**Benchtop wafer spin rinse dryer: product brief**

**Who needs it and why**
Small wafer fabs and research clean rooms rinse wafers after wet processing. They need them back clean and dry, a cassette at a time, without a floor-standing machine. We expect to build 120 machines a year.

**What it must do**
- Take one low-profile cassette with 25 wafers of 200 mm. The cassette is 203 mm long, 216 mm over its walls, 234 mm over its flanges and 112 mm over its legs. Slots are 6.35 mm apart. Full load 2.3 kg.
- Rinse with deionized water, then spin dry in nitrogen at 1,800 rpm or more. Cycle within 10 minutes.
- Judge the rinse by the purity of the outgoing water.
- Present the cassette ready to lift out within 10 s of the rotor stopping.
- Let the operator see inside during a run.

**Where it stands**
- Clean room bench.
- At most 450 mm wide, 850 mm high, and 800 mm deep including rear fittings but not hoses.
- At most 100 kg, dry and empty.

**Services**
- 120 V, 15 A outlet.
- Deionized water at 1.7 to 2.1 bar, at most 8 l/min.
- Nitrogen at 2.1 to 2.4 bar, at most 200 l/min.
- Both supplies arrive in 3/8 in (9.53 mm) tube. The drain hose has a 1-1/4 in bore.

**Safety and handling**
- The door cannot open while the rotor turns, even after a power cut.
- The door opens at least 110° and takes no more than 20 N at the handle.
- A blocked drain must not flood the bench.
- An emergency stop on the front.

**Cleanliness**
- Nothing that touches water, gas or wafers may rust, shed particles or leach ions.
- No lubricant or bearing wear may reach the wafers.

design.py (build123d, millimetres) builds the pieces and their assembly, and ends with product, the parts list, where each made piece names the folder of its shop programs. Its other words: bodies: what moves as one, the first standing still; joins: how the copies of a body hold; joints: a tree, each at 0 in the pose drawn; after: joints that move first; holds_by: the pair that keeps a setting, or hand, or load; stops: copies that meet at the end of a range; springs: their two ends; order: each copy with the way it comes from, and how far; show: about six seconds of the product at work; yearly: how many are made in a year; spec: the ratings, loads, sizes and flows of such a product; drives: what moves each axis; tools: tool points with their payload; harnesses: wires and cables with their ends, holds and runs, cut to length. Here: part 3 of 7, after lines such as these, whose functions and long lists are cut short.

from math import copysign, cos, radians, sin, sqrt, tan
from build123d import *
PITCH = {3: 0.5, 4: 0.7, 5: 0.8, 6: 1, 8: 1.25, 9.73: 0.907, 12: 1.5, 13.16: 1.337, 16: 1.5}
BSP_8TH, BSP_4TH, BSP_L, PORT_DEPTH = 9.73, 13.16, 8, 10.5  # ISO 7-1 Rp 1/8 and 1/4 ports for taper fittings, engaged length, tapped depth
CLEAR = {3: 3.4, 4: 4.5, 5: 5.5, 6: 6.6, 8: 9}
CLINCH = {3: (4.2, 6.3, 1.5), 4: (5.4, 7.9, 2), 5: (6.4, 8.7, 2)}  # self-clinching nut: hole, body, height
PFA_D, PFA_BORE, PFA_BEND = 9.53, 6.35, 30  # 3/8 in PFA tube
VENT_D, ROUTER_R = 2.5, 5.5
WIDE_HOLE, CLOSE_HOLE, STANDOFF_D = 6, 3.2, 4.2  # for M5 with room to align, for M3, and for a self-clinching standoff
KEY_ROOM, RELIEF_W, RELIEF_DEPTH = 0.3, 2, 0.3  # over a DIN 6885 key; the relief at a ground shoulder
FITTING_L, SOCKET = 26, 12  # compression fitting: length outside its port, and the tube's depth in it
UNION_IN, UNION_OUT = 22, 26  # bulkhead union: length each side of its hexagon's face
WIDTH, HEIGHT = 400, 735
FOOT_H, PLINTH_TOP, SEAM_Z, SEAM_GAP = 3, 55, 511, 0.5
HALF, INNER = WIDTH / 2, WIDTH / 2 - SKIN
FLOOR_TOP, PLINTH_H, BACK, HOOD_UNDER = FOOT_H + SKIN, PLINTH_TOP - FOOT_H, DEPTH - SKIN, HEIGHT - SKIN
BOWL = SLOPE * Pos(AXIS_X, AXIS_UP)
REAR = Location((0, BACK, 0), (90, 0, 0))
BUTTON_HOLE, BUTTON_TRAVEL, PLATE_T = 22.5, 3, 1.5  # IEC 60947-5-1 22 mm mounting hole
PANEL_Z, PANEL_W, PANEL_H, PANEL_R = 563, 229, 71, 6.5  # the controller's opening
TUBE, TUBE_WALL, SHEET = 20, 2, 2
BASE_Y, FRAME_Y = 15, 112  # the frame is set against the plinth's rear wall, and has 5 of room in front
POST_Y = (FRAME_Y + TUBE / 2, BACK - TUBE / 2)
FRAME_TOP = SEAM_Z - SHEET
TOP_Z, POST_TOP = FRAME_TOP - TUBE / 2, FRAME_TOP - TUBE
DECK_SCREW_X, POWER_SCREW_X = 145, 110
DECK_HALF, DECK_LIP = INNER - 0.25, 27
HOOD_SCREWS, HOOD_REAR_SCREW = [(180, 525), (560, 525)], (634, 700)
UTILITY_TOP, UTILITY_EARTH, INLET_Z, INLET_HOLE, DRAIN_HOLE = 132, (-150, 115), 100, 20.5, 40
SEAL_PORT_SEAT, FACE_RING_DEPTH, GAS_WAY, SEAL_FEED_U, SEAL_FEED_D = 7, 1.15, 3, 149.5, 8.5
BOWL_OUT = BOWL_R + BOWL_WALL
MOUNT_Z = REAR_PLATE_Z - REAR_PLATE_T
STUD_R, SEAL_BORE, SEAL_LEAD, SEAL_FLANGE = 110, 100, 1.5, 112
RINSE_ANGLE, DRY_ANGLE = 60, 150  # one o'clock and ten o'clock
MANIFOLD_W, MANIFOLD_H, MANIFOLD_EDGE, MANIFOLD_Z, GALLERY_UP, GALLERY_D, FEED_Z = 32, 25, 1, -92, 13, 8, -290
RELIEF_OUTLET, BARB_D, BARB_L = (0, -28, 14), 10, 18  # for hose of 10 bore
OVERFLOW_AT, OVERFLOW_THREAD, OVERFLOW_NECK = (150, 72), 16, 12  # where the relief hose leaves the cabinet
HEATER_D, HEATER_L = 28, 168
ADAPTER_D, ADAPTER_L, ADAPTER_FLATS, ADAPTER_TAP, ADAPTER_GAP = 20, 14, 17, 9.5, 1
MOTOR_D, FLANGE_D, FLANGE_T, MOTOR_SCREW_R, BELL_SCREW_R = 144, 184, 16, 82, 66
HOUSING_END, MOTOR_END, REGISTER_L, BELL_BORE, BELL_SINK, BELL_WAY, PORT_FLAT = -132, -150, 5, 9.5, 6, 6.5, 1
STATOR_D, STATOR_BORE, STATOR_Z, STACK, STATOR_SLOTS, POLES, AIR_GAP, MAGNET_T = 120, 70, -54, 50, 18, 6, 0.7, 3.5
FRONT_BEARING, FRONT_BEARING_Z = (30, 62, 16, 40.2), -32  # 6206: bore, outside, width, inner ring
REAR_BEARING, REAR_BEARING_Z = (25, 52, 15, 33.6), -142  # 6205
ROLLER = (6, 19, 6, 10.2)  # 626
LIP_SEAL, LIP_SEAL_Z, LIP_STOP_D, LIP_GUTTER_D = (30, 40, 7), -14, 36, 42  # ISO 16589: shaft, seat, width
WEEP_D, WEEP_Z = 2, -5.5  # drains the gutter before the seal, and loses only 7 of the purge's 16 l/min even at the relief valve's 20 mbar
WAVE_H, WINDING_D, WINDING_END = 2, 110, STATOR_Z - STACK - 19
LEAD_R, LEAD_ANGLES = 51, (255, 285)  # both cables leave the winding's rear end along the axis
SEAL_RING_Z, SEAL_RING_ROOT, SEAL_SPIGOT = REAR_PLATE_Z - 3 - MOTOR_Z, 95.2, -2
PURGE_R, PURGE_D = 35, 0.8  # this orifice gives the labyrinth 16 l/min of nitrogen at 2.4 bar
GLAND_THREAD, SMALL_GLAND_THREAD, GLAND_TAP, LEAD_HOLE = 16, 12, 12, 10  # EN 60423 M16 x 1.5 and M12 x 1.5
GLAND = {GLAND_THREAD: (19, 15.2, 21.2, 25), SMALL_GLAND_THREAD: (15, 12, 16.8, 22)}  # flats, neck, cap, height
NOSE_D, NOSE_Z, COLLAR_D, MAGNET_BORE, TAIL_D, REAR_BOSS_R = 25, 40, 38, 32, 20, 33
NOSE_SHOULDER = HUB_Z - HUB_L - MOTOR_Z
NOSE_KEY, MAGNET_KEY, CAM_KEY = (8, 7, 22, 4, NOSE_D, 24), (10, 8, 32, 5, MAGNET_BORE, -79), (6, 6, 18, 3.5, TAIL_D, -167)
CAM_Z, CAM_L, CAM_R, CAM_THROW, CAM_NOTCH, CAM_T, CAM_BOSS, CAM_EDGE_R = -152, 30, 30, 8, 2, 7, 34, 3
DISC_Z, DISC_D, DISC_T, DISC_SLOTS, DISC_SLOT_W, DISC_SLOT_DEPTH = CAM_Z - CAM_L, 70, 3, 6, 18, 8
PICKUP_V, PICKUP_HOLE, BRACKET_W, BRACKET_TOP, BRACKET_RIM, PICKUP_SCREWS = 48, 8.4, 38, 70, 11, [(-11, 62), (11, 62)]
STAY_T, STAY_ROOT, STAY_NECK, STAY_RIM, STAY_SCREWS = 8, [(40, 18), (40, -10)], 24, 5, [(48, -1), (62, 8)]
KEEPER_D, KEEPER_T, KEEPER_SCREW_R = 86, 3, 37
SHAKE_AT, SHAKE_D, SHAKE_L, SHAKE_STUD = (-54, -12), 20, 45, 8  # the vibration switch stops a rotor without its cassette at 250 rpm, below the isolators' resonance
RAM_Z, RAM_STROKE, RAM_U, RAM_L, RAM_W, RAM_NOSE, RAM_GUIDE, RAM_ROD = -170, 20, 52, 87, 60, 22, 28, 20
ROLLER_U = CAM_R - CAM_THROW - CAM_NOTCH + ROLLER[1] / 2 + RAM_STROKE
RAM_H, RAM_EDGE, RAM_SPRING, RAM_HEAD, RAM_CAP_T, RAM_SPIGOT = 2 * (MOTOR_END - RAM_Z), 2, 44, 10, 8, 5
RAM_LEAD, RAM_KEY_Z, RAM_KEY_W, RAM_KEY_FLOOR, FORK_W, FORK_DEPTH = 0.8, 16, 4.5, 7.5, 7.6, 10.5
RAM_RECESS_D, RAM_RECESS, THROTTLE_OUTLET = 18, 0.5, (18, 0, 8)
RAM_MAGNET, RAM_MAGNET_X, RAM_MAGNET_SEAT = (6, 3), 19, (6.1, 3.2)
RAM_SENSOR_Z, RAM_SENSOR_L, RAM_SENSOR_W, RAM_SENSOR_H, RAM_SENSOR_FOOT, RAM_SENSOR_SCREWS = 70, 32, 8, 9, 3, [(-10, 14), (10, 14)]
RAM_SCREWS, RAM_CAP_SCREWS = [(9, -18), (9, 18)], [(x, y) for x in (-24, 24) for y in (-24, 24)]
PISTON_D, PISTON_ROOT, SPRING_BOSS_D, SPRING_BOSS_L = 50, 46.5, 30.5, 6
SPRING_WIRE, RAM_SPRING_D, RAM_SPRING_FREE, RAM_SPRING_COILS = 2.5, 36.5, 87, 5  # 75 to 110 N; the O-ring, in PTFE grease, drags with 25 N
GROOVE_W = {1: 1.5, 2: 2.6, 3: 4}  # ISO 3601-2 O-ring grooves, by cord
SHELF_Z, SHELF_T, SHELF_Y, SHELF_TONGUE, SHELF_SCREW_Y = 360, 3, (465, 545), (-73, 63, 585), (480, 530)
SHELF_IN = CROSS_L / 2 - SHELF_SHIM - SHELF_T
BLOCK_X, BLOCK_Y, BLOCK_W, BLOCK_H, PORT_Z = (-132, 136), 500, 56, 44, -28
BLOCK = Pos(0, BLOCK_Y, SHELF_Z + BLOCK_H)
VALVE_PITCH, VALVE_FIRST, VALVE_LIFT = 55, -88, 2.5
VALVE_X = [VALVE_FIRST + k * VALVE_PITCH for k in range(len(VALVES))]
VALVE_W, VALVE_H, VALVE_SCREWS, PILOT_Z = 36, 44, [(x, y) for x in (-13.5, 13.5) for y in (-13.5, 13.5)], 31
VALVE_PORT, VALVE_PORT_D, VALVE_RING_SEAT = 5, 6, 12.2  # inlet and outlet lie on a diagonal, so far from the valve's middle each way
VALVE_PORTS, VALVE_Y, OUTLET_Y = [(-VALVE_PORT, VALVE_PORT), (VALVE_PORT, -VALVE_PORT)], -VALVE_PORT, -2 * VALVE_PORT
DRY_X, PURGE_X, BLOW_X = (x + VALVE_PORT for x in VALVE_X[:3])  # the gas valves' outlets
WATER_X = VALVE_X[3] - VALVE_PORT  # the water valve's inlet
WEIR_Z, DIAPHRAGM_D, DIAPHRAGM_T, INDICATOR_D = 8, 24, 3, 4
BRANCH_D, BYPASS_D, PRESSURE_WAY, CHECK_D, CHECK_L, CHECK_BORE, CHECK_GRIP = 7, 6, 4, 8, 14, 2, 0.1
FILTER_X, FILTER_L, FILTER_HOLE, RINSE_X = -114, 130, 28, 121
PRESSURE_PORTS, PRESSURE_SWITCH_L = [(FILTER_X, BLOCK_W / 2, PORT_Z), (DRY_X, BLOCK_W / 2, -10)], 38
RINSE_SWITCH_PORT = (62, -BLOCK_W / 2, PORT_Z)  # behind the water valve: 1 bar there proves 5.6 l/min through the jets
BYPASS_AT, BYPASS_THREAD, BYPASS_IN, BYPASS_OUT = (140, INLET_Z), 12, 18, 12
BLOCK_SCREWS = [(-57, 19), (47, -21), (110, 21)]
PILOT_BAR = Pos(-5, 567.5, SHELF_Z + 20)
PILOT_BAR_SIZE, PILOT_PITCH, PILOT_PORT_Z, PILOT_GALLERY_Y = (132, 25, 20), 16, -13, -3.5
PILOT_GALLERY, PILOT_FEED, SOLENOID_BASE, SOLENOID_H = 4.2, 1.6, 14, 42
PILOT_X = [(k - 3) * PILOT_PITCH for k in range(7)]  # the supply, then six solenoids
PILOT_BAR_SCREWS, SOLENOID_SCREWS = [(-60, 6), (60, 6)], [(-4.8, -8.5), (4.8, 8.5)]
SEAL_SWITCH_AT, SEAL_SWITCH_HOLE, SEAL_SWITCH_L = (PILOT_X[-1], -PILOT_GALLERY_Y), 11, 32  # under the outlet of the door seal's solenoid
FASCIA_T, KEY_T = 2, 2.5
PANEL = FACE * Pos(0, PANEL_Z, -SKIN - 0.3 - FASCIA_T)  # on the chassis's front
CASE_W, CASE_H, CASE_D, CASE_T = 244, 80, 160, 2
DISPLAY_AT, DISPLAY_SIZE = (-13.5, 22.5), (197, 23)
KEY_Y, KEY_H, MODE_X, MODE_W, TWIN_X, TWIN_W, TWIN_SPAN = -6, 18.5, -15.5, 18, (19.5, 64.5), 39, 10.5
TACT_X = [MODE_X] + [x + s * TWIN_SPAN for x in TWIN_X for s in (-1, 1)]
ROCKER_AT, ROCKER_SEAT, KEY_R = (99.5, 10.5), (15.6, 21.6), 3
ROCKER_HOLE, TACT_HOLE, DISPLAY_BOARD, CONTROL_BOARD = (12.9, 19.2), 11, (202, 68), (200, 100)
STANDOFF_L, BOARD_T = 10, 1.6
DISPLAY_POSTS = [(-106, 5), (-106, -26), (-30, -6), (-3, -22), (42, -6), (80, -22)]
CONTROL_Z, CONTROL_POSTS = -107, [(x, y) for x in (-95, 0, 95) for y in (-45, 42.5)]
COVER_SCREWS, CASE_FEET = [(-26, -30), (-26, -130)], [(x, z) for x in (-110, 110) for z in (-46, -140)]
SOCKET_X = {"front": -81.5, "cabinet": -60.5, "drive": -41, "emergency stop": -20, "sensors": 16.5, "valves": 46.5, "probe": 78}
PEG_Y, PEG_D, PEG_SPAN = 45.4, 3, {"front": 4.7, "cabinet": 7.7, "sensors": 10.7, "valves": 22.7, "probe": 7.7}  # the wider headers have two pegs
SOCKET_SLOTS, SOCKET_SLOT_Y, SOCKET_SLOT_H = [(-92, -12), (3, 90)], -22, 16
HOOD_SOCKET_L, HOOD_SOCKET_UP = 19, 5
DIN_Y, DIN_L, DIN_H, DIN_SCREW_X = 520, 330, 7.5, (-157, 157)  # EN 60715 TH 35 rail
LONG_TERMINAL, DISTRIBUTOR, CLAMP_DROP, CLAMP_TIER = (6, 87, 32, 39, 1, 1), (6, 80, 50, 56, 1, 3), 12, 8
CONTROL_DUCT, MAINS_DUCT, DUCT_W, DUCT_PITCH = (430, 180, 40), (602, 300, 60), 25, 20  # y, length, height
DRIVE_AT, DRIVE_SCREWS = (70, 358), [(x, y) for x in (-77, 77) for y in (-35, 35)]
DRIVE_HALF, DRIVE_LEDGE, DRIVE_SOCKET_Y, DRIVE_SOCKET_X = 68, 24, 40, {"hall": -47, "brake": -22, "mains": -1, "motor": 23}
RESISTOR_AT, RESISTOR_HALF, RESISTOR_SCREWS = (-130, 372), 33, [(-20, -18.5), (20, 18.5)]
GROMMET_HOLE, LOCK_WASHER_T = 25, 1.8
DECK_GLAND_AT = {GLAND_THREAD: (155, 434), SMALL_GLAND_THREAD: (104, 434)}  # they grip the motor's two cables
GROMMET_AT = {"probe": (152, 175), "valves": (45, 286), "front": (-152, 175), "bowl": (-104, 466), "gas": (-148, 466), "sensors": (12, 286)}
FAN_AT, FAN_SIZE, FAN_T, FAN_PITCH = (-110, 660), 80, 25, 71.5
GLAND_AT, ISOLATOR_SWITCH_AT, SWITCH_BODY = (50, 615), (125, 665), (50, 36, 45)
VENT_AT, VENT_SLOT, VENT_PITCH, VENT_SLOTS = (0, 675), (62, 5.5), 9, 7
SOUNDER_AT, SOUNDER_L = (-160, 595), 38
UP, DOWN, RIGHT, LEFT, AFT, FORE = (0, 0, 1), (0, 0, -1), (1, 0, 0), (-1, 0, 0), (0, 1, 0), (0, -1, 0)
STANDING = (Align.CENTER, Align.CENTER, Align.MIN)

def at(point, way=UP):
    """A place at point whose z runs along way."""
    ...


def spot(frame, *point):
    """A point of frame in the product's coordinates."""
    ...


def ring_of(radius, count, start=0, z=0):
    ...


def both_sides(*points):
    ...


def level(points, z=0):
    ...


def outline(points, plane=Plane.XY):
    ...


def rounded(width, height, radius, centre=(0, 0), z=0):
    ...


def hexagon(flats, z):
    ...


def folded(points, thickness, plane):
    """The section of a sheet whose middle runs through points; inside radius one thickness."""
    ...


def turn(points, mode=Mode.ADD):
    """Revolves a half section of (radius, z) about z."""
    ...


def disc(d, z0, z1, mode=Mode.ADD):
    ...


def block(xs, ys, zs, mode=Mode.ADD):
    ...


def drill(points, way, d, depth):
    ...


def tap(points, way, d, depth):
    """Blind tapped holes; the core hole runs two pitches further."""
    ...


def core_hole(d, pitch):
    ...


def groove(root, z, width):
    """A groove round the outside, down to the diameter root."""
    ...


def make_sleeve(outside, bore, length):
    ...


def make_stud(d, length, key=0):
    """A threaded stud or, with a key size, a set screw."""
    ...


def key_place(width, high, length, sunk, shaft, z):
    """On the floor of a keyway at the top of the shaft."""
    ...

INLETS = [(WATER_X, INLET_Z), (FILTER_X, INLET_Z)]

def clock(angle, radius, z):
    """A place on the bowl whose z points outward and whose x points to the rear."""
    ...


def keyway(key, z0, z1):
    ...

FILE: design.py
# ================================================================ direct drive, in MOTOR
def make_front_end_bell():
    seat, floor, spigot = FRONT_BEARING[1] / 2, FRONT_BEARING_Z + FRONT_BEARING[2], STATOR_D / 2 - 0.02
    mouth, stop, case, gutter, wet = FRONT_BEARING_Z + 0.15, LIP_STOP_D / 2, LIP_SEAL[1] / 2, LIP_GUTTER_D / 2, LIP_SEAL_Z + LIP_SEAL[2]
    with BuildPart() as piece:
        turn([(gutter, SEAL_SPIGOT), (SEAL_FLANGE / 2, SEAL_SPIGOT), (SEAL_FLANGE / 2, 0), (FLANGE_D / 2, 0), (FLANGE_D / 2, -FLANGE_T), (spigot, -FLANGE_T),
              (spigot, -FLANGE_T - 3.5), (spigot - 0.5, -FLANGE_T - 4), (KEEPER_D / 2, -FLANGE_T - 4), (KEEPER_D / 2, mouth), (seat + 0.5, mouth),
              (seat, mouth + 0.5), (seat, floor), (seat - 4, floor), (seat - 4, floor + 1), (stop, floor + 1),
              (stop, LIP_SEAL_Z), (case, LIP_SEAL_Z), (case, wet - 0.8), (case + 0.3, wet), (gutter, wet)])
        tap(ring_of(KEEPER_SCREW_R, 4, 45, mouth), UP, 4, 11)
        drill(ring_of(MOTOR_SCREW_R, 4, 45), DOWN, CLEAR[8], FLANGE_T)
        drill(ring_of(BELL_SCREW_R, 4, 45), DOWN, CLEAR[5], FLANGE_T)
        drill(ring_of(BELL_SCREW_R, 4, 45), DOWN, BELL_BORE, BELL_SINK)
        # purge gas to the labyrinth from above; a weep hole below
        port = (0, FLANGE_D / 2 - PORT_FLAT, -FLANGE_T / 2)
        block((-20, 20), (port[1], FLANGE_D), (-FLANGE_T, 0), Mode.SUBTRACT)
        tap([port], FORE, BSP_8TH, PORT_DEPTH)
        drill([port], FORE, BELL_WAY, port[1] - PURGE_R + 4)
        drill([(0, PURGE_R, 0)], DOWN, PURGE_D, FLANGE_T / 2)
        drill([(0, 0, WEEP_Z)], FORE, WEEP_D, FLANGE_D)
    return piece.part


def make_lip_seal(shaft, seat, width):
    lip, case = SEAL_TRACK[0] / 2, seat / 2 + 0.05
    with BuildPart() as piece:
        turn([(lip + 1, 0), (case, 0), (case, width), (case - 1, width), (case - 1, 3), (lip + 1, 3), (lip + 0.8, width - 1), (lip, width - 1), (lip, 3)])
    return piece.part


def make_bearing_keeper():
    with BuildPart() as piece:
        disc(KEEPER_D, -KEEPER_T, 0)
        disc(FRONT_BEARING[1] - 7, -KEEPER_T, 0, Mode.SUBTRACT)
        drill(ring_of(KEEPER_SCREW_R, 4, 45), DOWN, CLEAR[4], KEEPER_T)
    return piece.part


def make_motor_housing():
    bore, shoulder = STATOR_D / 2, STATOR_Z - STACK
    with BuildPart() as piece:
        turn([(bore, -FLANGE_T - 1), (bore + 0.5, -FLANGE_T), (MOTOR_D / 2, -FLANGE_T), (MOTOR_D / 2, HOUSING_END), (bore + 0.5, HOUSING_END), (bore, HOUSING_END + 0.5),
              (bore, HOUSING_END + REGISTER_L), (bore - 3, HOUSING_END + REGISTER_L), (bore - 3, shoulder), (bore, shoulder)])
        tap(ring_of(BELL_SCREW_R, 4, 45, -FLANGE_T), DOWN, 5, 12)
        tap(ring_of(BELL_SCREW_R, 4, 45, HOUSING_END), UP, 5, 12)
    return piece.part


STAY = Rot(0, 0, DRY_ANGLE) * Pos(0, 0, MOTOR_END)
LEAD_PORTS = [ring_of(LEAD_R, 1, angle, MOTOR_END)[0] for angle in LEAD_ANGLES]


def make_rear_end_bell():
    seat, floor, spigot = REAR_BEARING[1] / 2, REAR_BEARING_Z - WAVE_H, STATOR_D / 2 - 0.02
    mouth, bore = REAR_BEARING_Z + REAR_BEARING[2] + 1, REAR_BEARING[0] / 2 + 1
    with BuildPart() as piece:
        turn([(bore, MOTOR_END), (MOTOR_D / 2, MOTOR_END), (MOTOR_D / 2, HOUSING_END), (spigot, HOUSING_END), (spigot, HOUSING_END + 3.5),
              (spigot - 0.5, HOUSING_END + 4), (REAR_BOSS_R, HOUSING_END + 4), (REAR_BOSS_R, mouth), (seat + 0.5, mouth), (seat, mouth - 0.5), (seat, floor), (bore, floor)])
        drill(ring_of(BELL_SCREW_R, 4, 45, MOTOR_END), UP, CLEAR[5], HOUSING_END - MOTOR_END)
        drill(ring_of(BELL_SCREW_R, 4, 45, MOTOR_END), UP, BELL_BORE, BELL_SINK)
        tap([(RAM_U + u, v, MOTOR_END) for u, v in RAM_SCREWS], UP, 6, 12)
        tap(level(PICKUP_SCREWS, MOTOR_END) + [spot(STAY, *p) for p in STAY_SCREWS], UP, 5, 12)
        tap(level([SHAKE_AT], MOTOR_END), UP, 8, 11)
        drill(LEAD_PORTS, UP, LEAD_HOLE, mouth - MOTOR_END)
        for port, size in zip(LEAD_PORTS, GLAND):
            tap([port], UP, size, GLAND_TAP)
    return piece.part


SHAFT_END, REAR_SHOULDER, NOSE_TAP, TAIL_TAP = DISC_Z + 0.5, REAR_BEARING_Z + REAR_BEARING[2], (8, 18), (6, 15)
# ground seats: diameter, shoulder, free end
HUB_SEAT = (NOSE_D - 0.02, NOSE_SHOULDER, NOSE_Z)
SEAL_TRACK = (LIP_SEAL[0] - 0.1, LIP_SEAL_Z - 1, NOSE_SHOULDER)  # ISO 286 h11, plunge-ground; the bearing passes over it
FRONT_SEAT = (FRONT_BEARING[0] + 0.01, FRONT_BEARING_Z, SEAL_TRACK[1])  # ISO 286 k5
MAGNET_SEAT = (MAGNET_BORE - 0.04, STATOR_Z, REAR_SHOULDER)
REAR_SEAT = (REAR_BEARING[0] + 0.01, REAR_SHOULDER, CAM_Z)  # ISO 286 k5
CAM_SEAT = (TAIL_D - 0.02, CAM_Z, SHAFT_END)
SHAFT_SEATS = [HUB_SEAT, FRONT_SEAT, MAGNET_SEAT, REAR_SEAT, CAM_SEAT]


def relief_z(d, shoulder, end):
    return shoulder + copysign(RELIEF_W / 2, end - shoulder)


def make_drive_shaft():
    def step(d, shoulder, end):
        return [(d / 2 - 0.4, end), (d / 2, end + copysign(1, shoulder - end)), (d / 2, shoulder)]

    with BuildPart() as piece:
        tail = [(0, SHAFT_END), *step(*CAM_SEAT), *step(*REAR_SEAT), *step(*MAGNET_SEAT)]
        nose = [(0, NOSE_Z), *step(*HUB_SEAT), *step(*SEAL_TRACK), *[(FRONT_SEAT[0] / 2, z) for z in (SEAL_TRACK[1], FRONT_BEARING_Z)]]
        turn([*nose, (COLLAR_D / 2, FRONT_BEARING_Z), (COLLAR_D / 2, STATOR_Z), *reversed(tail)])
        for seat in SHAFT_SEATS:
            groove(round(seat[0]) - 2 * RELIEF_DEPTH, relief_z(*seat), RELIEF_W)
        for key in (NOSE_KEY, MAGNET_KEY, CAM_KEY):
            with BuildSketch(key_place(*key)):
                SlotOverall(key[2], key[0])
            extrude(amount=key[1], mode=Mode.SUBTRACT)
        for end, way, (d, depth) in ((NOSE_Z, DOWN, NOSE_TAP), (SHAFT_END, UP, TAIL_TAP)):  # DIN 332 D centres
            tap([(0, 0, end)], way, d, depth)
            with Locations(at((0, 0, end), way)):
                Cone(d / 2 + 1, d / 2 - 1, 2 / tan(radians(30)), align=STANDING, mode=Mode.SUBTRACT)
    return piece.part


def make_stator():
    with BuildPart() as piece:
        disc(WINDING_D, 14, WINDING_END - STATOR_Z)
        disc(74, 14, WINDING_END - STATOR_Z, Mode.SUBTRACT)
        fillet(piece.edges().filter_by(GeomType.CIRCLE), 6)
        with BuildSketch():
            Circle(STATOR_D / 2 - 0.02)
            Circle(STATOR_BORE / 2, mode=Mode.SUBTRACT)
            with PolarLocations(STATOR_BORE / 2, STATOR_SLOTS):
                Rectangle(3, 2.5, mode=Mode.SUBTRACT)
        extrude(amount=-STACK)
    return piece.part


def make_magnet_rotor():
    with BuildPart() as piece:
        with BuildSketch():
            Circle(STATOR_BORE / 2 - AIR_GAP)
            Circle(MAGNET_BORE / 2, mode=Mode.SUBTRACT)
            with PolarLocations(STATOR_BORE / 2 - AIR_GAP, POLES):
                Rectangle(2 * MAGNET_T, 4, mode=Mode.SUBTRACT)
        extrude(amount=-STACK)
        keyway(MAGNET_KEY, -STACK, 0)
    return piece.part


def heart():
    """Each flank is two arcs that fall all the way from the point to the roller's notch, on a lever of at least half the throw. The roller can't rest on the point."""
    lever = CAM_THROW / 2
    near, far, crest = CAM_R - lever, CAM_R + lever, (-lever, CAM_R)
    with BuildSketch() as sketch:
        with BuildLine():
            RadiusArc((-lever - sqrt(far**2 - lever**2), 0), crest, far)
            RadiusArc(crest, (sqrt(near**2 - lever**2) - lever, 0), near)
            mirror(about=Plane.XZ)
        make_face()
        with Locations((ROLLER_U - RAM_STROKE + 0.5, 0)):
            Circle(ROLLER[1] / 2 + 0.5, mode=Mode.SUBTRACT)
        fillet(sketch.vertices().filter_by(lambda corner: 1 < abs(corner.Y) < near or corner.X < -far), CAM_EDGE_R)
    return sketch.sketch


def make_cam():
    """A heart cam whose notch faces the positioner when the rotor is upright. A second heart, opposite, balances it."""
    bore, boss = TAIL_D / 2, CAM_BOSS / 2
    with BuildPart() as piece:
        for z, angle in ((RAM_Z - CAM_Z, 0), (-CAM_T / 2, 180)):
            with BuildSketch(Plane.XY.offset(z)):
                add(heart(), rotation=angle)
            extrude(amount=CAM_T / 2, both=True)
        turn([(0, 0), (boss, 0), (boss, 0.5 - CAM_L), (boss - 0.5, -CAM_L), (0, -CAM_L)])
        turn([(0, 0), (bore + 0.5, 0), (bore, -0.5), (bore, -CAM_L), (0, -CAM_L)], Mode.SUBTRACT)
        keyway(CAM_KEY, -CAM_L, 0)
    return piece.part


def make_speed_disc():
    with BuildPart() as piece:
        with BuildSketch():
            Circle(DISC_D / 2)
            Circle(CLEAR[6] / 2, mode=Mode.SUBTRACT)
            with PolarLocations(DISC_D / 2, DISC_SLOTS):
                RectangleRounded(2 * DISC_SLOT_DEPTH, DISC_SLOT_W, 2, mode=Mode.SUBTRACT)
        extrude(amount=-DISC_T)
    return piece.part


PICKUP_Z = DISC_Z - DISC_T / 2


def make_sensor_bracket():
    leg, reach = PICKUP_V + SHEET / 2, PICKUP_Z - MOTOR_END
    with BuildPart() as piece:
        extrude(folded([(BRACKET_TOP, -SHEET / 2), (leg, -SHEET / 2), (leg, reach - BRACKET_RIM)], SHEET, Plane.YZ), BRACKET_W / 2, both=True)
        drill(level(PICKUP_SCREWS), DOWN, CLEAR[5], SHEET)
        drill([(0, PICKUP_V, reach)], AFT, PICKUP_HOLE, SHEET)
    return piece.part


def make_speed_sensor():
    with BuildPart() as piece:
        disc(8, 0, 35)
    return piece.part


def make_vibration_switch():
    with BuildPart() as piece:
        disc(8, -SHAKE_STUD, 0)
        disc(SHAKE_D, 0, SHAKE_L)
        extrude(hexagon(SHAKE_D + 1, SHAKE_L - 12), 8)
    return piece.part


RAM_SENSOR = Location((RAM_W / 2, 0, RAM_SENSOR_Z), (0, 90, 0))  # in RAM


def make_ram_sensor():
    """It feels the piston's magnet through the barrel, at both ends of the stroke."""
    along = (-RAM_SENSOR_L / 2, RAM_SENSOR_L / 2)
    with BuildPart() as piece:
        block(along, (-RAM_SENSOR_W / 2, RAM_SENSOR_W / 2), (0, RAM_SENSOR_H))
        block(along, (0, RAM_SENSOR_SCREWS[0][1] + 4), (0, RAM_SENSOR_FOOT))
        drill(level(RAM_SENSOR_SCREWS), UP, CLEAR[3], RAM_SENSOR_FOOT)
    return piece.part


def make_magnet(d, length):
    with BuildPart() as piece:
        disc(d, 0, length)
        chamfer(piece.edges().filter_by(GeomType.CIRCLE), 0.15)
    return piece.part


def make_throttle():
    """It meters the gas in, and lets it out freely; a nut locks its needle."""
    with BuildPart() as piece:
        disc(5, -4, 24)
        extrude(hexagon(8, 0), 3)
        disc(9.5, 3, 14)
        extrude(hexagon(7, 14), 3)
        with Locations(at(THROTTLE_OUTLET, LEFT)):
            Cylinder(4, THROTTLE_OUTLET[0], align=STANDING)
        drill([THROTTLE_OUTLET], LEFT, 2, THROTTLE_OUTLET[0])
        disc(2.5, -4, THROTTLE_OUTLET[2] + 2, Mode.SUBTRACT)
    return piece.part


def make_positioner_cylinder():
    """In RAM."""
    with BuildPart() as piece:
        extrude(rounded(RAM_W, RAM_W, RAM_EDGE), RAM_L)
        for side in (-1, 1):  # the nose lies on the end bell, and the barrel stands beside it
            block((side * RAM_H / 2, side * RAM_W), (-RAM_W, RAM_W), (0, RAM_NOSE), Mode.SUBTRACT)
        turn([(0, 0), (RAM_ROD / 2, 0), (RAM_ROD / 2, RAM_GUIDE), (PISTON_D / 2, RAM_GUIDE), (PISTON_D / 2, RAM_L - RAM_LEAD), (PISTON_D / 2 + RAM_LEAD, RAM_L), (0, RAM_L)], Mode.SUBTRACT)
        drill([(RAM_H / 2, v, u) for u, v in RAM_SCREWS], LEFT, CLEAR[6], RAM_H)
        tap(level(RAM_CAP_SCREWS, RAM_L), DOWN, 4, 10)
        tap([spot(RAM_SENSOR, *p) for p in RAM_SENSOR_SCREWS], LEFT, 3, 6)
        drill([(0, 0, RAM_KEY_Z)], RIGHT, 4, RAM_H)
        drill([(0, 0, RAM_GUIDE + 5)], RIGHT, VENT_D, RAM_W)  # vents the spring's room
    return piece.part


def piston_groove(z):
    """For an O-ring of 2 mm cord in a bore of PISTON_D."""
    groove(PISTON_ROOT, z, GROOVE_W[2])


RAM_HEAD_Z, RAM_CAP_RING_Z, RAM_KEY_L = RAM_GUIDE + RAM_SPRING + RAM_HEAD / 2, -RAM_SPIGOT / 2, RAM_STROKE + RAM_KEY_W + 2
ROLLER_Z, ROLLER_HOLE = ROLLER_U - RAM_U, ROLLER[0] - 0.02


def make_positioner_piston():
    with BuildPart() as piece:
        disc(PISTON_D - 0.15, RAM_HEAD_Z - RAM_HEAD / 2, RAM_HEAD_Z + RAM_HEAD / 2)
        chamfer(piece.edges().filter_by(GeomType.CIRCLE), 0.5)
        disc(SPRING_BOSS_D, RAM_GUIDE + RAM_SPRING - SPRING_BOSS_L, RAM_HEAD_Z)
        disc(RAM_ROD - 0.08, ROLLER_Z - ROLLER[0], RAM_HEAD_Z)
        chamfer(piece.edges().sort_by(Axis.Z)[0], 0.5)
        piston_groove(RAM_HEAD_Z)
        drill([(RAM_MAGNET_X, 0, RAM_HEAD_Z + RAM_HEAD / 2)], DOWN, *RAM_MAGNET_SEAT)
        block((-FORK_W / 2, FORK_W / 2), (-RAM_ROD, RAM_ROD), (ROLLER_Z - ROLLER[0], ROLLER_Z + FORK_DEPTH), Mode.SUBTRACT)
        drill([(-RAM_ROD / 2, 0, ROLLER_Z)], RIGHT, ROLLER_HOLE, RAM_ROD)
        with BuildSketch(Plane(origin=(RAM_KEY_FLOOR, 0, RAM_KEY_Z + RAM_STROKE / 2), x_dir=UP, z_dir=RIGHT)):  # a screw's tip runs here and keeps the roller square
            SlotOverall(RAM_KEY_L, RAM_KEY_W)
        extrude(amount=3, mode=Mode.SUBTRACT)
    return piece.part


def make_positioner_spring():
    return make_sleeve(RAM_SPRING_D, RAM_SPRING_D - 2 * SPRING_WIRE, RAM_SPRING)


def make_positioner_cap():
    with BuildPart() as piece:
        extrude(rounded(RAM_W, RAM_W, RAM_EDGE), RAM_CAP_T)
        disc(PISTON_D - 0.08, -RAM_SPIGOT, 0)
        chamfer(piece.edges().sort_by(Axis.Z)[0], 0.3)
        piston_groove(RAM_CAP_RING_Z)
        drill([(0, 0, -RAM_SPIGOT)], UP, RAM_RECESS_D, RAM_RECESS)  # lets the gas behind the piston while it rests on the cap
        drill(level(RAM_CAP_SCREWS), UP, CLEAR[4], RAM_CAP_T)
        disc(core_hole(5, PITCH[5]), -RAM_SPIGOT, RAM_CAP_T, Mode.SUBTRACT)
        disc(5, 0, RAM_CAP_T, Mode.SUBTRACT)
    return piece.part


# ================================================================ valves and plumbing
def make_valve_shelf():
    wall, floor = SHELF_IN + SHELF_T / 2, -SHELF_T / 2
    top = FRAME_TOP - 2 - SHELF_Z
    with BuildPart() as piece:
        extrude(folded([(-wall, top), (-wall, floor), (wall, floor), (wall, top)], SHELF_T, Plane.XZ.offset(-SHELF_Y[0])), SHELF_Y[1] - SHELF_Y[0], dir=AFT)
        block(SHELF_TONGUE[:2], (SHELF_Y[1], SHELF_TONGUE[2]), (-SHELF_T, 0))
        drill([(-INNER, y, TOP_Z - SHELF_Z) for y in SHELF_SCREW_Y], RIGHT, WIDE_HOLE, WIDTH)
        drill([(x, BLOCK_Y + y, 0) for x, y in BLOCK_SCREWS], DOWN, WIDE_HOLE, SHELF_T)
        drill([spot(PILOT_BAR, x, y, -PILOT_BAR.position.Z) for x, y in PILOT_BAR_SCREWS], DOWN, CLEAR[5], SHELF_T)
        drill([(FILTER_X, BLOCK_Y, 0)], DOWN, FILTER_HOLE, SHELF_T)
        drill([spot(PILOT_BAR, *SEAL_SWITCH_AT, -PILOT_BAR.position.Z)], DOWN, SEAL_SWITCH_HOLE, SHELF_T)
    return piece.part


def make_valve_block():
    """Its top is z = 0. One gallery feeds nitrogen to three valves; a second gathers water and, behind a check valve, purge gas for the rinse manifold."""
    half = BLOCK_W / 2
    with BuildPart() as piece:
        block(BLOCK_X, (-half, half), (-BLOCK_H, 0))
        drill([(x + u, VALVE_Y + v, 0) for x in VALVE_X for u, v in VALVE_PORTS], DOWN, VALVE_PORT_D, -PORT_Z)
        drill([(BLOW_X, OUTLET_Y, 0)], DOWN, CHECK_D, CHECK_L)
        tap([(x + u, VALVE_Y + v, 0) for x in VALVE_X for u, v in VALVE_SCREWS], DOWN, 4, 13)
        # nitrogen: filter, gallery, pilot supply, pressure switches
        drill([(BLOCK_X[0], 0, PORT_Z)], RIGHT, GALLERY_D, VALVE_X[2] - BLOCK_X[0] - 1)
        tap([(BLOCK_X[0], 0, PORT_Z)], RIGHT, BSP_8TH, PORT_DEPTH)
        drill([(FILTER_X, 0, -BLOCK_H)], UP, BRANCH_D, BLOCK_H + PORT_Z)
        tap([(FILTER_X, 0, -BLOCK_H)], UP, BSP_4TH, PORT_DEPTH)
        drill([(FILTER_X, 0, 0)], DOWN, GAS_WAY, -PORT_Z)
        tap([(FILTER_X, 0, 0)], DOWN, BSP_8TH, PORT_DEPTH)
        for port, y in zip(PRESSURE_PORTS, (0, OUTLET_Y)):
            drill([port], FORE, PRESSURE_WAY, half - y)
        tap(PRESSURE_PORTS, FORE, BSP_8TH, PORT_DEPTH)
        # outlets of the dry and bowl purge valves
        for x, port in ((DRY_X, BSP_4TH), (PURGE_X, BSP_8TH)):
            drill([(x, -half, PORT_Z)], AFT, BRANCH_D, half + OUTLET_Y + 2)
            tap([(x, -half, PORT_Z)], AFT, port, PORT_DEPTH)
        # water: inlet, bypass, rinse gallery and outlet
        drill([(WATER_X, half, PORT_Z)], FORE, BRANCH_D, half + 2)
        tap([(WATER_X, half, PORT_Z)], FORE, BSP_4TH, PORT_DEPTH)
        drill([(BLOCK_X[1], -OUTLET_Y, PORT_Z)], LEFT, BYPASS_D, BLOCK_X[1] - WATER_X)
        drill([(BLOCK_X[1], OUTLET_Y, PORT_Z)], LEFT, BRANCH_D, BLOCK_X[1] - BLOW_X + 4)
        tap([(BLOCK_X[1], side * OUTLET_Y, PORT_Z) for side in (-1, 1)], LEFT, BSP_8TH, PORT_DEPTH)
        drill([RINSE_SWITCH_PORT], AFT, PRESSURE_WAY, half + OUTLET_Y)
        tap([RINSE_SWITCH_PORT], AFT, BSP_8TH, PORT_DEPTH)
        drill([(RINSE_X, OUTLET_Y, 0)], DOWN, VALVE_PORT_D, -PORT_Z)
        tap([(RINSE_X, OUTLET_Y, 0)], DOWN, BSP_4TH, PORT_DEPTH)
        tap(level(BLOCK_SCREWS, -BLOCK_H), UP, 5, 15)
    return piece.part


def make_valve_body():
    """Only PTFE is wetted, and nothing slides in the stream."""
    with BuildPart() as piece:
        extrude(rounded(VALVE_W, VALVE_W, 3), VALVE_H)
        drill(level(VALVE_PORTS), UP, VALVE_PORT_D, WEIR_Z)
        drill(level(VALVE_PORTS), UP, VALVE_RING_SEAT, FACE_RING_DEPTH)
        disc(DIAPHRAGM_D, WEIR_Z, WEIR_Z + DIAPHRAGM_T + VALVE_LIFT, Mode.SUBTRACT)
        disc(INDICATOR_D, WEIR_Z, VALVE_H, Mode.SUBTRACT)
        drill([(0, -VALVE_W / 2, PILOT_Z)], AFT, BSP_8TH, PORT_DEPTH)
        drill(level(VALVE_SCREWS), UP, CLEAR[4], VALVE_H)
    return piece.part


def make_valve_diaphragm():
    with BuildPart() as piece:
        disc(DIAPHRAGM_D - 0.1, WEIR_Z, WEIR_Z + DIAPHRAGM_T)
        disc(INDICATOR_D - 0.1, WEIR_Z, VALVE_H)
    return piece.part

def make_pilot_manifold():
    """Its top is z = 0."""
    length, width, high = PILOT_BAR_SIZE
    with BuildPart() as piece:
        block((-length / 2, length / 2), (-width / 2, width / 2), (-high, 0))
        drill([(length / 2, PILOT_GALLERY_Y, PILOT_PORT_Z)], LEFT, PILOT_GALLERY, length / 2 - PILOT_X[0] + 3)
        drill([(length / 2, PILOT_GALLERY_Y, PILOT_PORT_Z)], LEFT, 5, 8)
        tap([(x, width / 2, PILOT_PORT_Z) for x in PILOT_X], FORE, 5, 6)
        drill([(PILOT_X[0], width / 2, PILOT_PORT_Z)], FORE, GAS_WAY, width / 2 - PILOT_GALLERY_Y)
        drill([(x, width / 2, PILOT_PORT_Z) for x in PILOT_X[1:]], FORE, GAS_WAY, width / 2 + PILOT_GALLERY_Y + 1.5)
        drill([(x, side * PILOT_GALLERY_Y, 0) for x in PILOT_X[1:] for side in (-1, 1)], DOWN, PILOT_FEED, -PILOT_PORT_Z)
        tap([(x + u, v, 0) for x in PILOT_X[1:] for u, v in SOLENOID_SCREWS], DOWN, 3, 7)
        tap(level(PILOT_BAR_SCREWS, -high), UP, 5, 12)
        tap(level([SEAL_SWITCH_AT], -high), UP, 5, 5.5)
    return piece.part


def make_solenoid():
    with BuildPart() as piece:
        extrude(rounded(15, 24, 1), SOLENOID_BASE)
        extrude(rounded(15, 11, 2, z=SOLENOID_BASE), SOLENOID_H - SOLENOID_BASE)
        drill(level(SOLENOID_SCREWS), UP, CLOSE_HOLE, SOLENOID_BASE)
    return piece.part


def make_tube_fitting():
    """Male connector, R1/4 to 3/8 in tube."""
    with BuildPart() as piece:
        disc(BSP_4TH, -BSP_L, FITTING_L)
        extrude(hexagon(16, 0), 7)
        extrude(hexagon(18, 10), FITTING_L - 10)
        disc(PFA_BORE, -BSP_L, FITTING_L, Mode.SUBTRACT)
        disc(PFA_D, FITTING_L - SOCKET, FITTING_L, Mode.SUBTRACT)
    return piece.part


def make_bulkhead_union():
    """For 3/8 in tube at both ends; its hexagon bears on z = 0."""
    with BuildPart() as piece:
        disc(20, -10, 0)
        disc(17, -UNION_IN, UNION_OUT)
        extrude(hexagon(24, 0), 7)
        extrude(hexagon(18, 10), UNION_OUT - 10)
        disc(PFA_BORE, -UNION_IN, UNION_OUT, Mode.SUBTRACT)
        disc(PFA_D, -UNION_IN, SOCKET - UNION_IN, Mode.SUBTRACT)
        disc(PFA_D, UNION_OUT - SOCKET, UNION_OUT, Mode.SUBTRACT)
    return piece.part


def make_push_fitting(thread, engaged, hose, flats, length):
    with BuildPart() as piece:
        disc(thread, -engaged, 0)
        extrude(hexagon(flats, 0), 0.4 * length)
        disc(hose + 3.8, 0, length)
        disc(0.6 * hose, -engaged, length, Mode.SUBTRACT)
    return piece.part


def make_bypass_union():
    """Its hexagon bears on z = 0."""
    with BuildPart() as piece:
        disc(BYPASS_THREAD, 4 - BYPASS_IN, 0)
        extrude(hexagon(15, 0), 5)
        disc(8, -BYPASS_IN, BYPASS_OUT)
        disc(2.4, -BYPASS_IN, BYPASS_OUT, Mode.SUBTRACT)
    return piece.part


def make_overflow_union():
    """Its hexagon bears on z = 0."""
    with BuildPart() as piece:
        disc(OVERFLOW_THREAD, -OVERFLOW_NECK, 0)
        extrude(hexagon(20, 0), 6)
        disc(BARB_D, -OVERFLOW_NECK - BARB_L, 6 + BARB_L)
        disc(GALLERY_D, -OVERFLOW_NECK - BARB_L, 6 + BARB_L, Mode.SUBTRACT)
    return piece.part


def make_pipe_plug(thread):
    return make_stud(thread, BSP_L, 5)


def make_filter():
    with BuildPart() as piece:
        disc(40, 14, FILTER_L - 14)
        fillet(piece.edges().filter_by(GeomType.CIRCLE), 6)
        extrude(hexagon(19, 0), FILTER_L)
        disc(BSP_4TH, -BSP_L, 0)
        disc(BSP_4TH, FILTER_L - BSP_L - 2, FILTER_L, Mode.SUBTRACT)
        disc(GALLERY_D, -BSP_L, FILTER_L, Mode.SUBTRACT)
    return piece.part


def make_pressure_switch():
    with BuildPart() as piece:
        disc(BSP_8TH, -BSP_L, 0)
        extrude(hexagon(14, 0), 8)
        disc(24, 8, PRESSURE_SWITCH_L - 8)
        for x in (-5, 5):
            block((x - 0.4, x + 0.4), (-3.15, 3.15), (PRESSURE_SWITCH_L - 8, PRESSURE_SWITCH_L))
    return piece.part


def make_potted_switch(thread, engaged, neck, flats, length):
    """A pressure switch whose leads are potted in."""
    with BuildPart() as piece:
        disc(thread, -engaged, 0)
        disc(neck, 0, 8)
        extrude(hexagon(flats, 8), length - 8)
    return piece.part


NEEDLE_OUTLET = (20, 0, 11)


def make_needle_valve():
    with BuildPart() as piece:
        disc(BSP_8TH, -BSP_L, 0)
        extrude(hexagon(13, 0), 18)
        disc(9, 18, 25)
        with Locations(at(NEEDLE_OUTLET, LEFT)):
            Cylinder(4, NEEDLE_OUTLET[0], align=STANDING)
        drill([NEEDLE_OUTLET], LEFT, 2, NEEDLE_OUTLET[0])
        disc(2.5, -BSP_L, NEEDLE_OUTLET[2] + 2, Mode.SUBTRACT)
    return piece.part


ADAPTER = BOWL * clock(DRY_ANGLE, BOWL_OUT + GALLERY_UP, MOUNT_Z - ADAPTER_GAP) * Rot(0, 90, 0)
HEATER = ADAPTER * Pos(0, 0, ADAPTER_L)
FILTER = BLOCK * at((FILTER_X, 0, -BLOCK_H), DOWN)
WATER_PORT = BLOCK * at((WATER_X, BLOCK_W / 2, PORT_Z), AFT)
RINSE_PORT = BLOCK * Pos(RINSE_X, OUTLET_Y, 0)
DRY_PORT = BLOCK * at((DRY_X, -BLOCK_W / 2, PORT_Z), FORE)
FILTER_PORT = FILTER * Pos(0, 0, FILTER_L)
MANIFOLD_PORT = BOWL * clock(RINSE_ANGLE, BOWL_OUT + MANIFOLD_H, FEED_Z)
HEATER_PORT = HEATER * Pos(0, 0, HEATER_L)
UNIONS = [REAR * at((x, z, -SHEET), DOWN) for x, z in INLETS]


def lead(port, out=-SOCKET):
    """A point on a fitting's axis, so far out from its mouth; left out, the end of the tube inside it."""
    return spot(port, 0, 0, FITTING_L + out)


WATER_RUN = [spot(UNIONS[0], 0, 0, SOCKET - UNION_IN), Vector(WATER_X, lead(WATER_PORT, 38).Y, INLET_Z), lead(WATER_PORT, 38), lead(WATER_PORT)]
GAS_RUN = [spot(UNIONS[1], 0, 0, SOCKET - UNION_IN), Vector(FILTER_X, BLOCK_Y, INLET_Z), lead(FILTER_PORT)]
RINSE_RUN = [lead(RINSE_PORT), lead(RINSE_PORT, 42), lead(MANIFOLD_PORT, 60), lead(MANIFOLD_PORT)]
DRY_RUN = [lead(DRY_PORT), lead(DRY_PORT, 38), Vector(-135, lead(DRY_PORT, 38).Y, 465), Vector(-150, lead(HEATER_PORT, 45).Y, 465), lead(HEATER_PORT, 45), lead(HEATER_PORT)]


def make_tube(run):
    """Heat-formed PFA tube; the origin is its first end."""
    with BuildPart() as piece:
        with BuildLine() as path:
            FilletPolyline(*[p - run[0] for p in run], radius=PFA_BEND)
        with BuildSketch(Plane(origin=(0, 0, 0), z_dir=run[1] - run[0])):
            Circle(PFA_D / 2)
            Circle(PFA_BORE / 2, mode=Mode.SUBTRACT)
        sweep(path=path.line)
    return piece.part


def make_water_inlet_tube():
    return make_tube(WATER_RUN)


def make_nitrogen_inlet_tube():
    return make_tube(GAS_RUN)


def make_rinse_tube():
    return make_tube(RINSE_RUN)


def make_drying_gas_tube():
    return make_tube(DRY_RUN)


# ================================================================ controller, in PANEL
KEY_FIELDS = [(MODE_X, MODE_W)] + [(x, TWIN_W) for x in TWIN_X]


def make_controller_chassis():
    mid, floor, lip = CASE_T / 2, (CASE_T - CASE_H) / 2, (CASE_W - CASE_T) / 2
    with BuildPart() as piece:
        extrude(folded([(CASE_H / 2, -mid), (floor, -mid), (floor, mid - CASE_D), (CASE_H / 2, mid - CASE_D)], CASE_T, Plane.YZ), CASE_W / 2 - 2 * CASE_T, both=True)
        extrude(folded([(-lip, -18), (-lip, floor), (lip, floor), (lip, -18)], CASE_T, Plane.XY.offset(-16)), CASE_D - 32, dir=DOWN)
        extrude(rounded(DISPLAY_SIZE[0] - 5, DISPLAY_SIZE[1] - 3, 1, DISPLAY_AT), -CASE_T, mode=Mode.SUBTRACT)
        drill([(x, KEY_Y, 0) for x in TACT_X], DOWN, TACT_HOLE, CASE_T)
        extrude(rounded(*ROCKER_HOLE, 0.1, ROCKER_AT), -CASE_T, mode=Mode.SUBTRACT)
        drill(level(DISPLAY_POSTS), DOWN, STANDOFF_D, CASE_T)
        drill([(x, -CASE_H / 2, CONTROL_Z - y) for x, y in CONTROL_POSTS], AFT, STANDOFF_D, CASE_T)
        drill([(x, -CASE_H / 2, z) for x, z in CASE_FEET], AFT, CLEAR[4], CASE_T)
        drill([(-CASE_W, y, z) for y, z in COVER_SCREWS], RIGHT, CLINCH[3][0], 2 * CASE_W)
        for left, right in SOCKET_SLOTS:
            extrude(rounded(right - left, SOCKET_SLOT_H, 2, ((left + right) / 2, SOCKET_SLOT_Y), -CASE_D), CASE_T, mode=Mode.SUBTRACT)
    return piece.part


def make_controller_cover():
    side, top = (CASE_W + PLATE_T) / 2, (CASE_H + PLATE_T) / 2
    with BuildPart() as piece:
        extrude(folded([(-side, 4 - CASE_H / 2), (-side, top), (side, top), (side, 4 - CASE_H / 2)], PLATE_T, Plane.XY), CASE_D, dir=DOWN)
        drill([(-CASE_W, y, z) for y, z in COVER_SCREWS], RIGHT, 3.6, 2 * CASE_W)
    return piece.part


def make_fascia():
    with BuildPart() as piece:
        extrude(rounded(CASE_W, CASE_H, 2), FASCIA_T)
        extrude(rounded(*DISPLAY_SIZE, KEY_R, DISPLAY_AT), FASCIA_T, mode=Mode.SUBTRACT)
        extrude(rounded(*ROCKER_SEAT, 0.3, ROCKER_AT), FASCIA_T, mode=Mode.SUBTRACT)
        for x, width in KEY_FIELDS:
            extrude(rounded(width, KEY_H, KEY_R, (x, KEY_Y)), FASCIA_T, mode=Mode.SUBTRACT)
    return piece.part


def make_display_lens():
    with BuildPart() as piece:
        extrude(rounded(DISPLAY_SIZE[0] - 0.5, DISPLAY_SIZE[1] - 0.5, KEY_R - 0.25), FASCIA_T)
    return piece.part


def make_key_pad(width):
    """A soft pad, stuck to the chassis by its rim; a finger presses it onto the switch behind."""
    with BuildPart() as piece:
        extrude(rounded(width - 0.6, KEY_H - 0.6, KEY_R - 0.3), KEY_T)
    return piece.part


def make_mode_key():
    return make_key_pad(MODE_W)


def make_twin_key():
    return make_key_pad(TWIN_W)


def make_tact_switch():
    with BuildPart() as piece:
        block((-3, 3), (-3, 3), (0, 3.5))
        disc(3.5, 3.5, STANDOFF_L)  # the stem touches its pad; if it stands 0.3 proud, the pad gives before the switch does
    return piece.part


def make_display_board():
    with BuildPart() as piece:
        extrude(rounded(*DISPLAY_BOARD, 2, (DISPLAY_AT[0], 2)), BOARD_T)
        drill(level(DISPLAY_POSTS), UP, CLOSE_HOLE, BOARD_T)
    return piece.part


def make_control_board():
    with BuildPart() as piece:
        extrude(rounded(*CONTROL_BOARD, 2), BOARD_T)
        drill(level(CONTROL_POSTS), UP, CLOSE_HOLE, BOARD_T)
        drill({(x + side * PEG_SPAN.get(name, 0) / 2, PEG_Y, 0) for name, x in SOCKET_X.items() for side in (-1, 1)}, UP, PEG_D, BOARD_T)
    return piece.part


def make_rocker_switch():
    with BuildPart() as piece:
        block((-10.5, 10.5), (-7.5, 7.5), (0, 2))
        block((-9.5, 9.5), (-6.35, 6.35), (-11, 0))
        extrude(outline([(-8.3, 2), (8.3, 2), (8.3, 5.1), (0, 3.4), (-8.3, 3.1)], Plane.XZ), 5, both=True)
        for x in (-3.5, 3.5):
            block((x - 0.4, x + 0.4), (-2.4, 2.4), (-17.1, -11))
    return piece.part


SPACER_L = PANEL_Z - CASE_H / 2 - SEAM_Z


def make_spacer():
    with BuildPart() as piece:
        extrude(hexagon(7, 0), SPACER_L)
        disc(4, -6, 0)
        disc(4, SPACER_L - 8, SPACER_L, Mode.SUBTRACT)
    return piece.part


# ================================================================ electrics
DECK_SCREWS = both_sides(*[(DECK_SCREW_X, y) for y in POST_Y])
DIN_SCREWS = [(x, DIN_Y) for x in DIN_SCREW_X]
DUCT_SCREWS = both_sides(*[(length / 2 - 30, y) for y, length, _ in (CONTROL_DUCT, MAINS_DUCT)])
UNIT_SCREWS = [(DRIVE_AT[0] + x, DRIVE_AT[1] + y) for x, y in DRIVE_SCREWS] + [(RESISTOR_AT[0] + x, RESISTOR_AT[1] + y) for x, y in RESISTOR_SCREWS]
SPACERS = [(x, spot(PANEL, x, 0, z).Y) for x, z in CASE_FEET]
DECK_NUTS = DIN_SCREWS + DUCT_SCREWS + UNIT_SCREWS + SPACERS
FAN_SCREWS = [(x * FAN_PITCH / 2, y * FAN_PITCH / 2) for x in (-1, 1) for y in (-1, 1)]
PANEL_EARTHS, DECK_EARTH = [(10, 585), (-50, 605)], (-158, 565)


def make_deck():
    lip, floor = DECK_HALF - SHEET / 2, -SHEET / 2
    with BuildPart() as piece:
        extrude(folded([(-lip, DECK_LIP - SHEET), (-lip, floor), (lip, floor), (lip, DECK_LIP - SHEET)], SHEET, Plane.XZ.offset(-FRAME_Y)), BACK - FRAME_Y, dir=AFT)
        drill([(-HALF, y, z - SEAM_Z) for y, z in HOOD_SCREWS], RIGHT, CLINCH[5][0], WIDTH)
        drill(level(DECK_SCREWS), DOWN, WIDE_HOLE, SHEET)
        drill(level(DECK_NUTS), DOWN, CLINCH[4][0], SHEET)
        drill(level([DECK_EARTH]), DOWN, CLEAR[4], SHEET)
        drill(level(GROMMET_AT.values()), DOWN, GROMMET_HOLE, SHEET)
        for size, place in DECK_GLAND_AT.items():
            drill(level([place]), DOWN, size + 0.4, SHEET)
    return piece.part


def make_power_panel():
    """In REAR. It closes the hood's back."""
    lip, web, low, top = DECK_HALF - SHEET / 2, -SHEET / 2, SEAM_Z + DECK_LIP + 3, HOOD_UNDER - 0.5
    with BuildPart() as piece:
        extrude(folded([(-lip, DECK_LIP), (-lip, web), (lip, web), (lip, DECK_LIP)], SHEET, Plane.XZ.offset(-low)), top - low, dir=AFT)
        block((2 * SHEET - DECK_HALF, DECK_HALF - 2 * SHEET), (POST_TOP, low), (-SHEET, 0))
        drill([(-HALF, HOOD_REAR_SCREW[1], BACK - HOOD_REAR_SCREW[0])], RIGHT, CLINCH[5][0], WIDTH)
        drill(level(both_sides((POWER_SCREW_X, TOP_Z))), DOWN, WIDE_HOLE, SHEET)
        drill([(*GLAND_AT, 0)], DOWN, GLAND_THREAD + 0.4, SHEET)
        drill(level(PANEL_EARTHS), DOWN, CLEAR[4], SHEET)
        drill(level([ISOLATOR_SWITCH_AT, SOUNDER_AT]), DOWN, BUTTON_HOLE, SHEET)
        drill([(FAN_AT[0] + x, FAN_AT[1] + y, 0) for x, y in FAN_SCREWS], DOWN, CLEAR[4], SHEET)
        with BuildSketch():
            with Locations(FAN_AT, VENT_AT), GridLocations(0, VENT_PITCH, 1, VENT_SLOTS):
                SlotOverall(*VENT_SLOT)
        extrude(amount=-SHEET, mode=Mode.SUBTRACT)
    return piece.part


def make_din_rail():
    half = [(13.5, 0), (13.5, DIN_H - 1), (17.5, DIN_H - 1), (17.5, DIN_H), (12.5, DIN_H), (12.5, 1)]
    with BuildPart() as piece:
        extrude(outline(half + [(-y, z) for y, z in reversed(half)], Plane.YZ), DIN_L / 2, both=True)
        drill([(x, 0, 0) for x in DIN_SCREW_X], UP, CLEAR[4], 1)
    return piece.part


def clamp_places(width, length, shoulder, high, poles, rows, side):
    """Where wires enter a rail unit; side: -1 front, 1 rear."""
    return [((k + 0.5) * width / poles - width / 2, side * length / 2, shoulder - CLAMP_DROP - row * CLAMP_TIER) for row in range(rows) for k in range(poles)]


def make_rail_unit(width, length, shoulder, high, poles, rows):
    """A unit clipped on the rail, whose top is z = 0, with clamps under each shoulder."""
    half = [(17.5, 0), (17.5, -1), (16.5, -1), (16.5, -4), (length / 2, -4), (length / 2, shoulder), (length / 4, shoulder), (length / 4, high)]
    with BuildPart() as piece:
        extrude(outline(half + [(-y, z) for y, z in reversed(half)], Plane.YZ), width / 2, both=True)
        for side in (-1, 1):
            for x, y, z in clamp_places(width, length, shoulder, high, poles, rows, side):
                drill([(x, 0.8 * y, shoulder)], DOWN, 4, 4)
                drill([(x, y, z)], (0, -side, 0), 4, 8)
    return piece.part


def make_duct(y, length, high):
    half = DUCT_W / 2
    with BuildPart() as piece:
        block((-length / 2, length / 2), (-half, half), (0, high))
        block((-length / 2, length / 2), (1.5 - half, half - 1.5), (SHEET, high), Mode.SUBTRACT)
        with Locations((0, 0, 10)), GridLocations(DUCT_PITCH, 0, length // DUCT_PITCH - 1, 1):
            Box(10, DUCT_W, high, align=STANDING, mode=Mode.SUBTRACT)
        drill([(u, 0, 0) for u, v in DUCT_SCREWS if v == y], UP, CLEAR[4], SHEET)
    return piece.part


def make_duct_cover(y, length, high):
    with BuildPart() as piece:
        block((-length / 2, length / 2), (-DUCT_W / 2 - 1.2, DUCT_W / 2 + 1.2), (high - 5, high + 1.2))
        block((-length / 2, length / 2), (-DUCT_W / 2, DUCT_W / 2), (0, high), Mode.SUBTRACT)
    return piece.part


def make_motor_drive():
    with BuildPart() as piece:
        extrude(rounded(170, 100, 3), SHEET)
        block((-DRIVE_HALF, DRIVE_HALF), (-50, 28), (0, 62))
        block((-60, 60), (28, 49), (0, DRIVE_LEDGE))
        with Locations((0, -50, 8)), GridLocations(10, 0, 13, 1):
            Box(6, 36, 60, align=STANDING, mode=Mode.SUBTRACT)
        drill(level(DRIVE_SCREWS), UP, CLEAR[4], SHEET)
    return piece.part


def make_hood_socket():
    """For a Molex Micro-Fit plug of two poles."""
    half = HOOD_SOCKET_L / 2
    with BuildPart() as piece:
        extrude(rounded(HOOD_SOCKET_L, HOOD_SOCKET_L, 2), 1.5)
        block((-5, 5), (-half, half), (0, HOOD_SOCKET_UP + 3.5))
        block((-3.6, 3.6), (-half, 6.5 - half), (HOOD_SOCKET_UP - 2.1, HOOD_SOCKET_UP + 2.1), Mode.SUBTRACT)
    return piece.part


def make_brake_resistor():
    with BuildPart() as piece:
        block((-RESISTOR_HALF, RESISTOR_HALF), (-24, 24), (0, SHEET))
        block((-RESISTOR_HALF, RESISTOR_HALF), (-13, 13), (0, 25))
        drill(level(RESISTOR_SCREWS), UP, CLEAR[4], SHEET)
    return piece.part
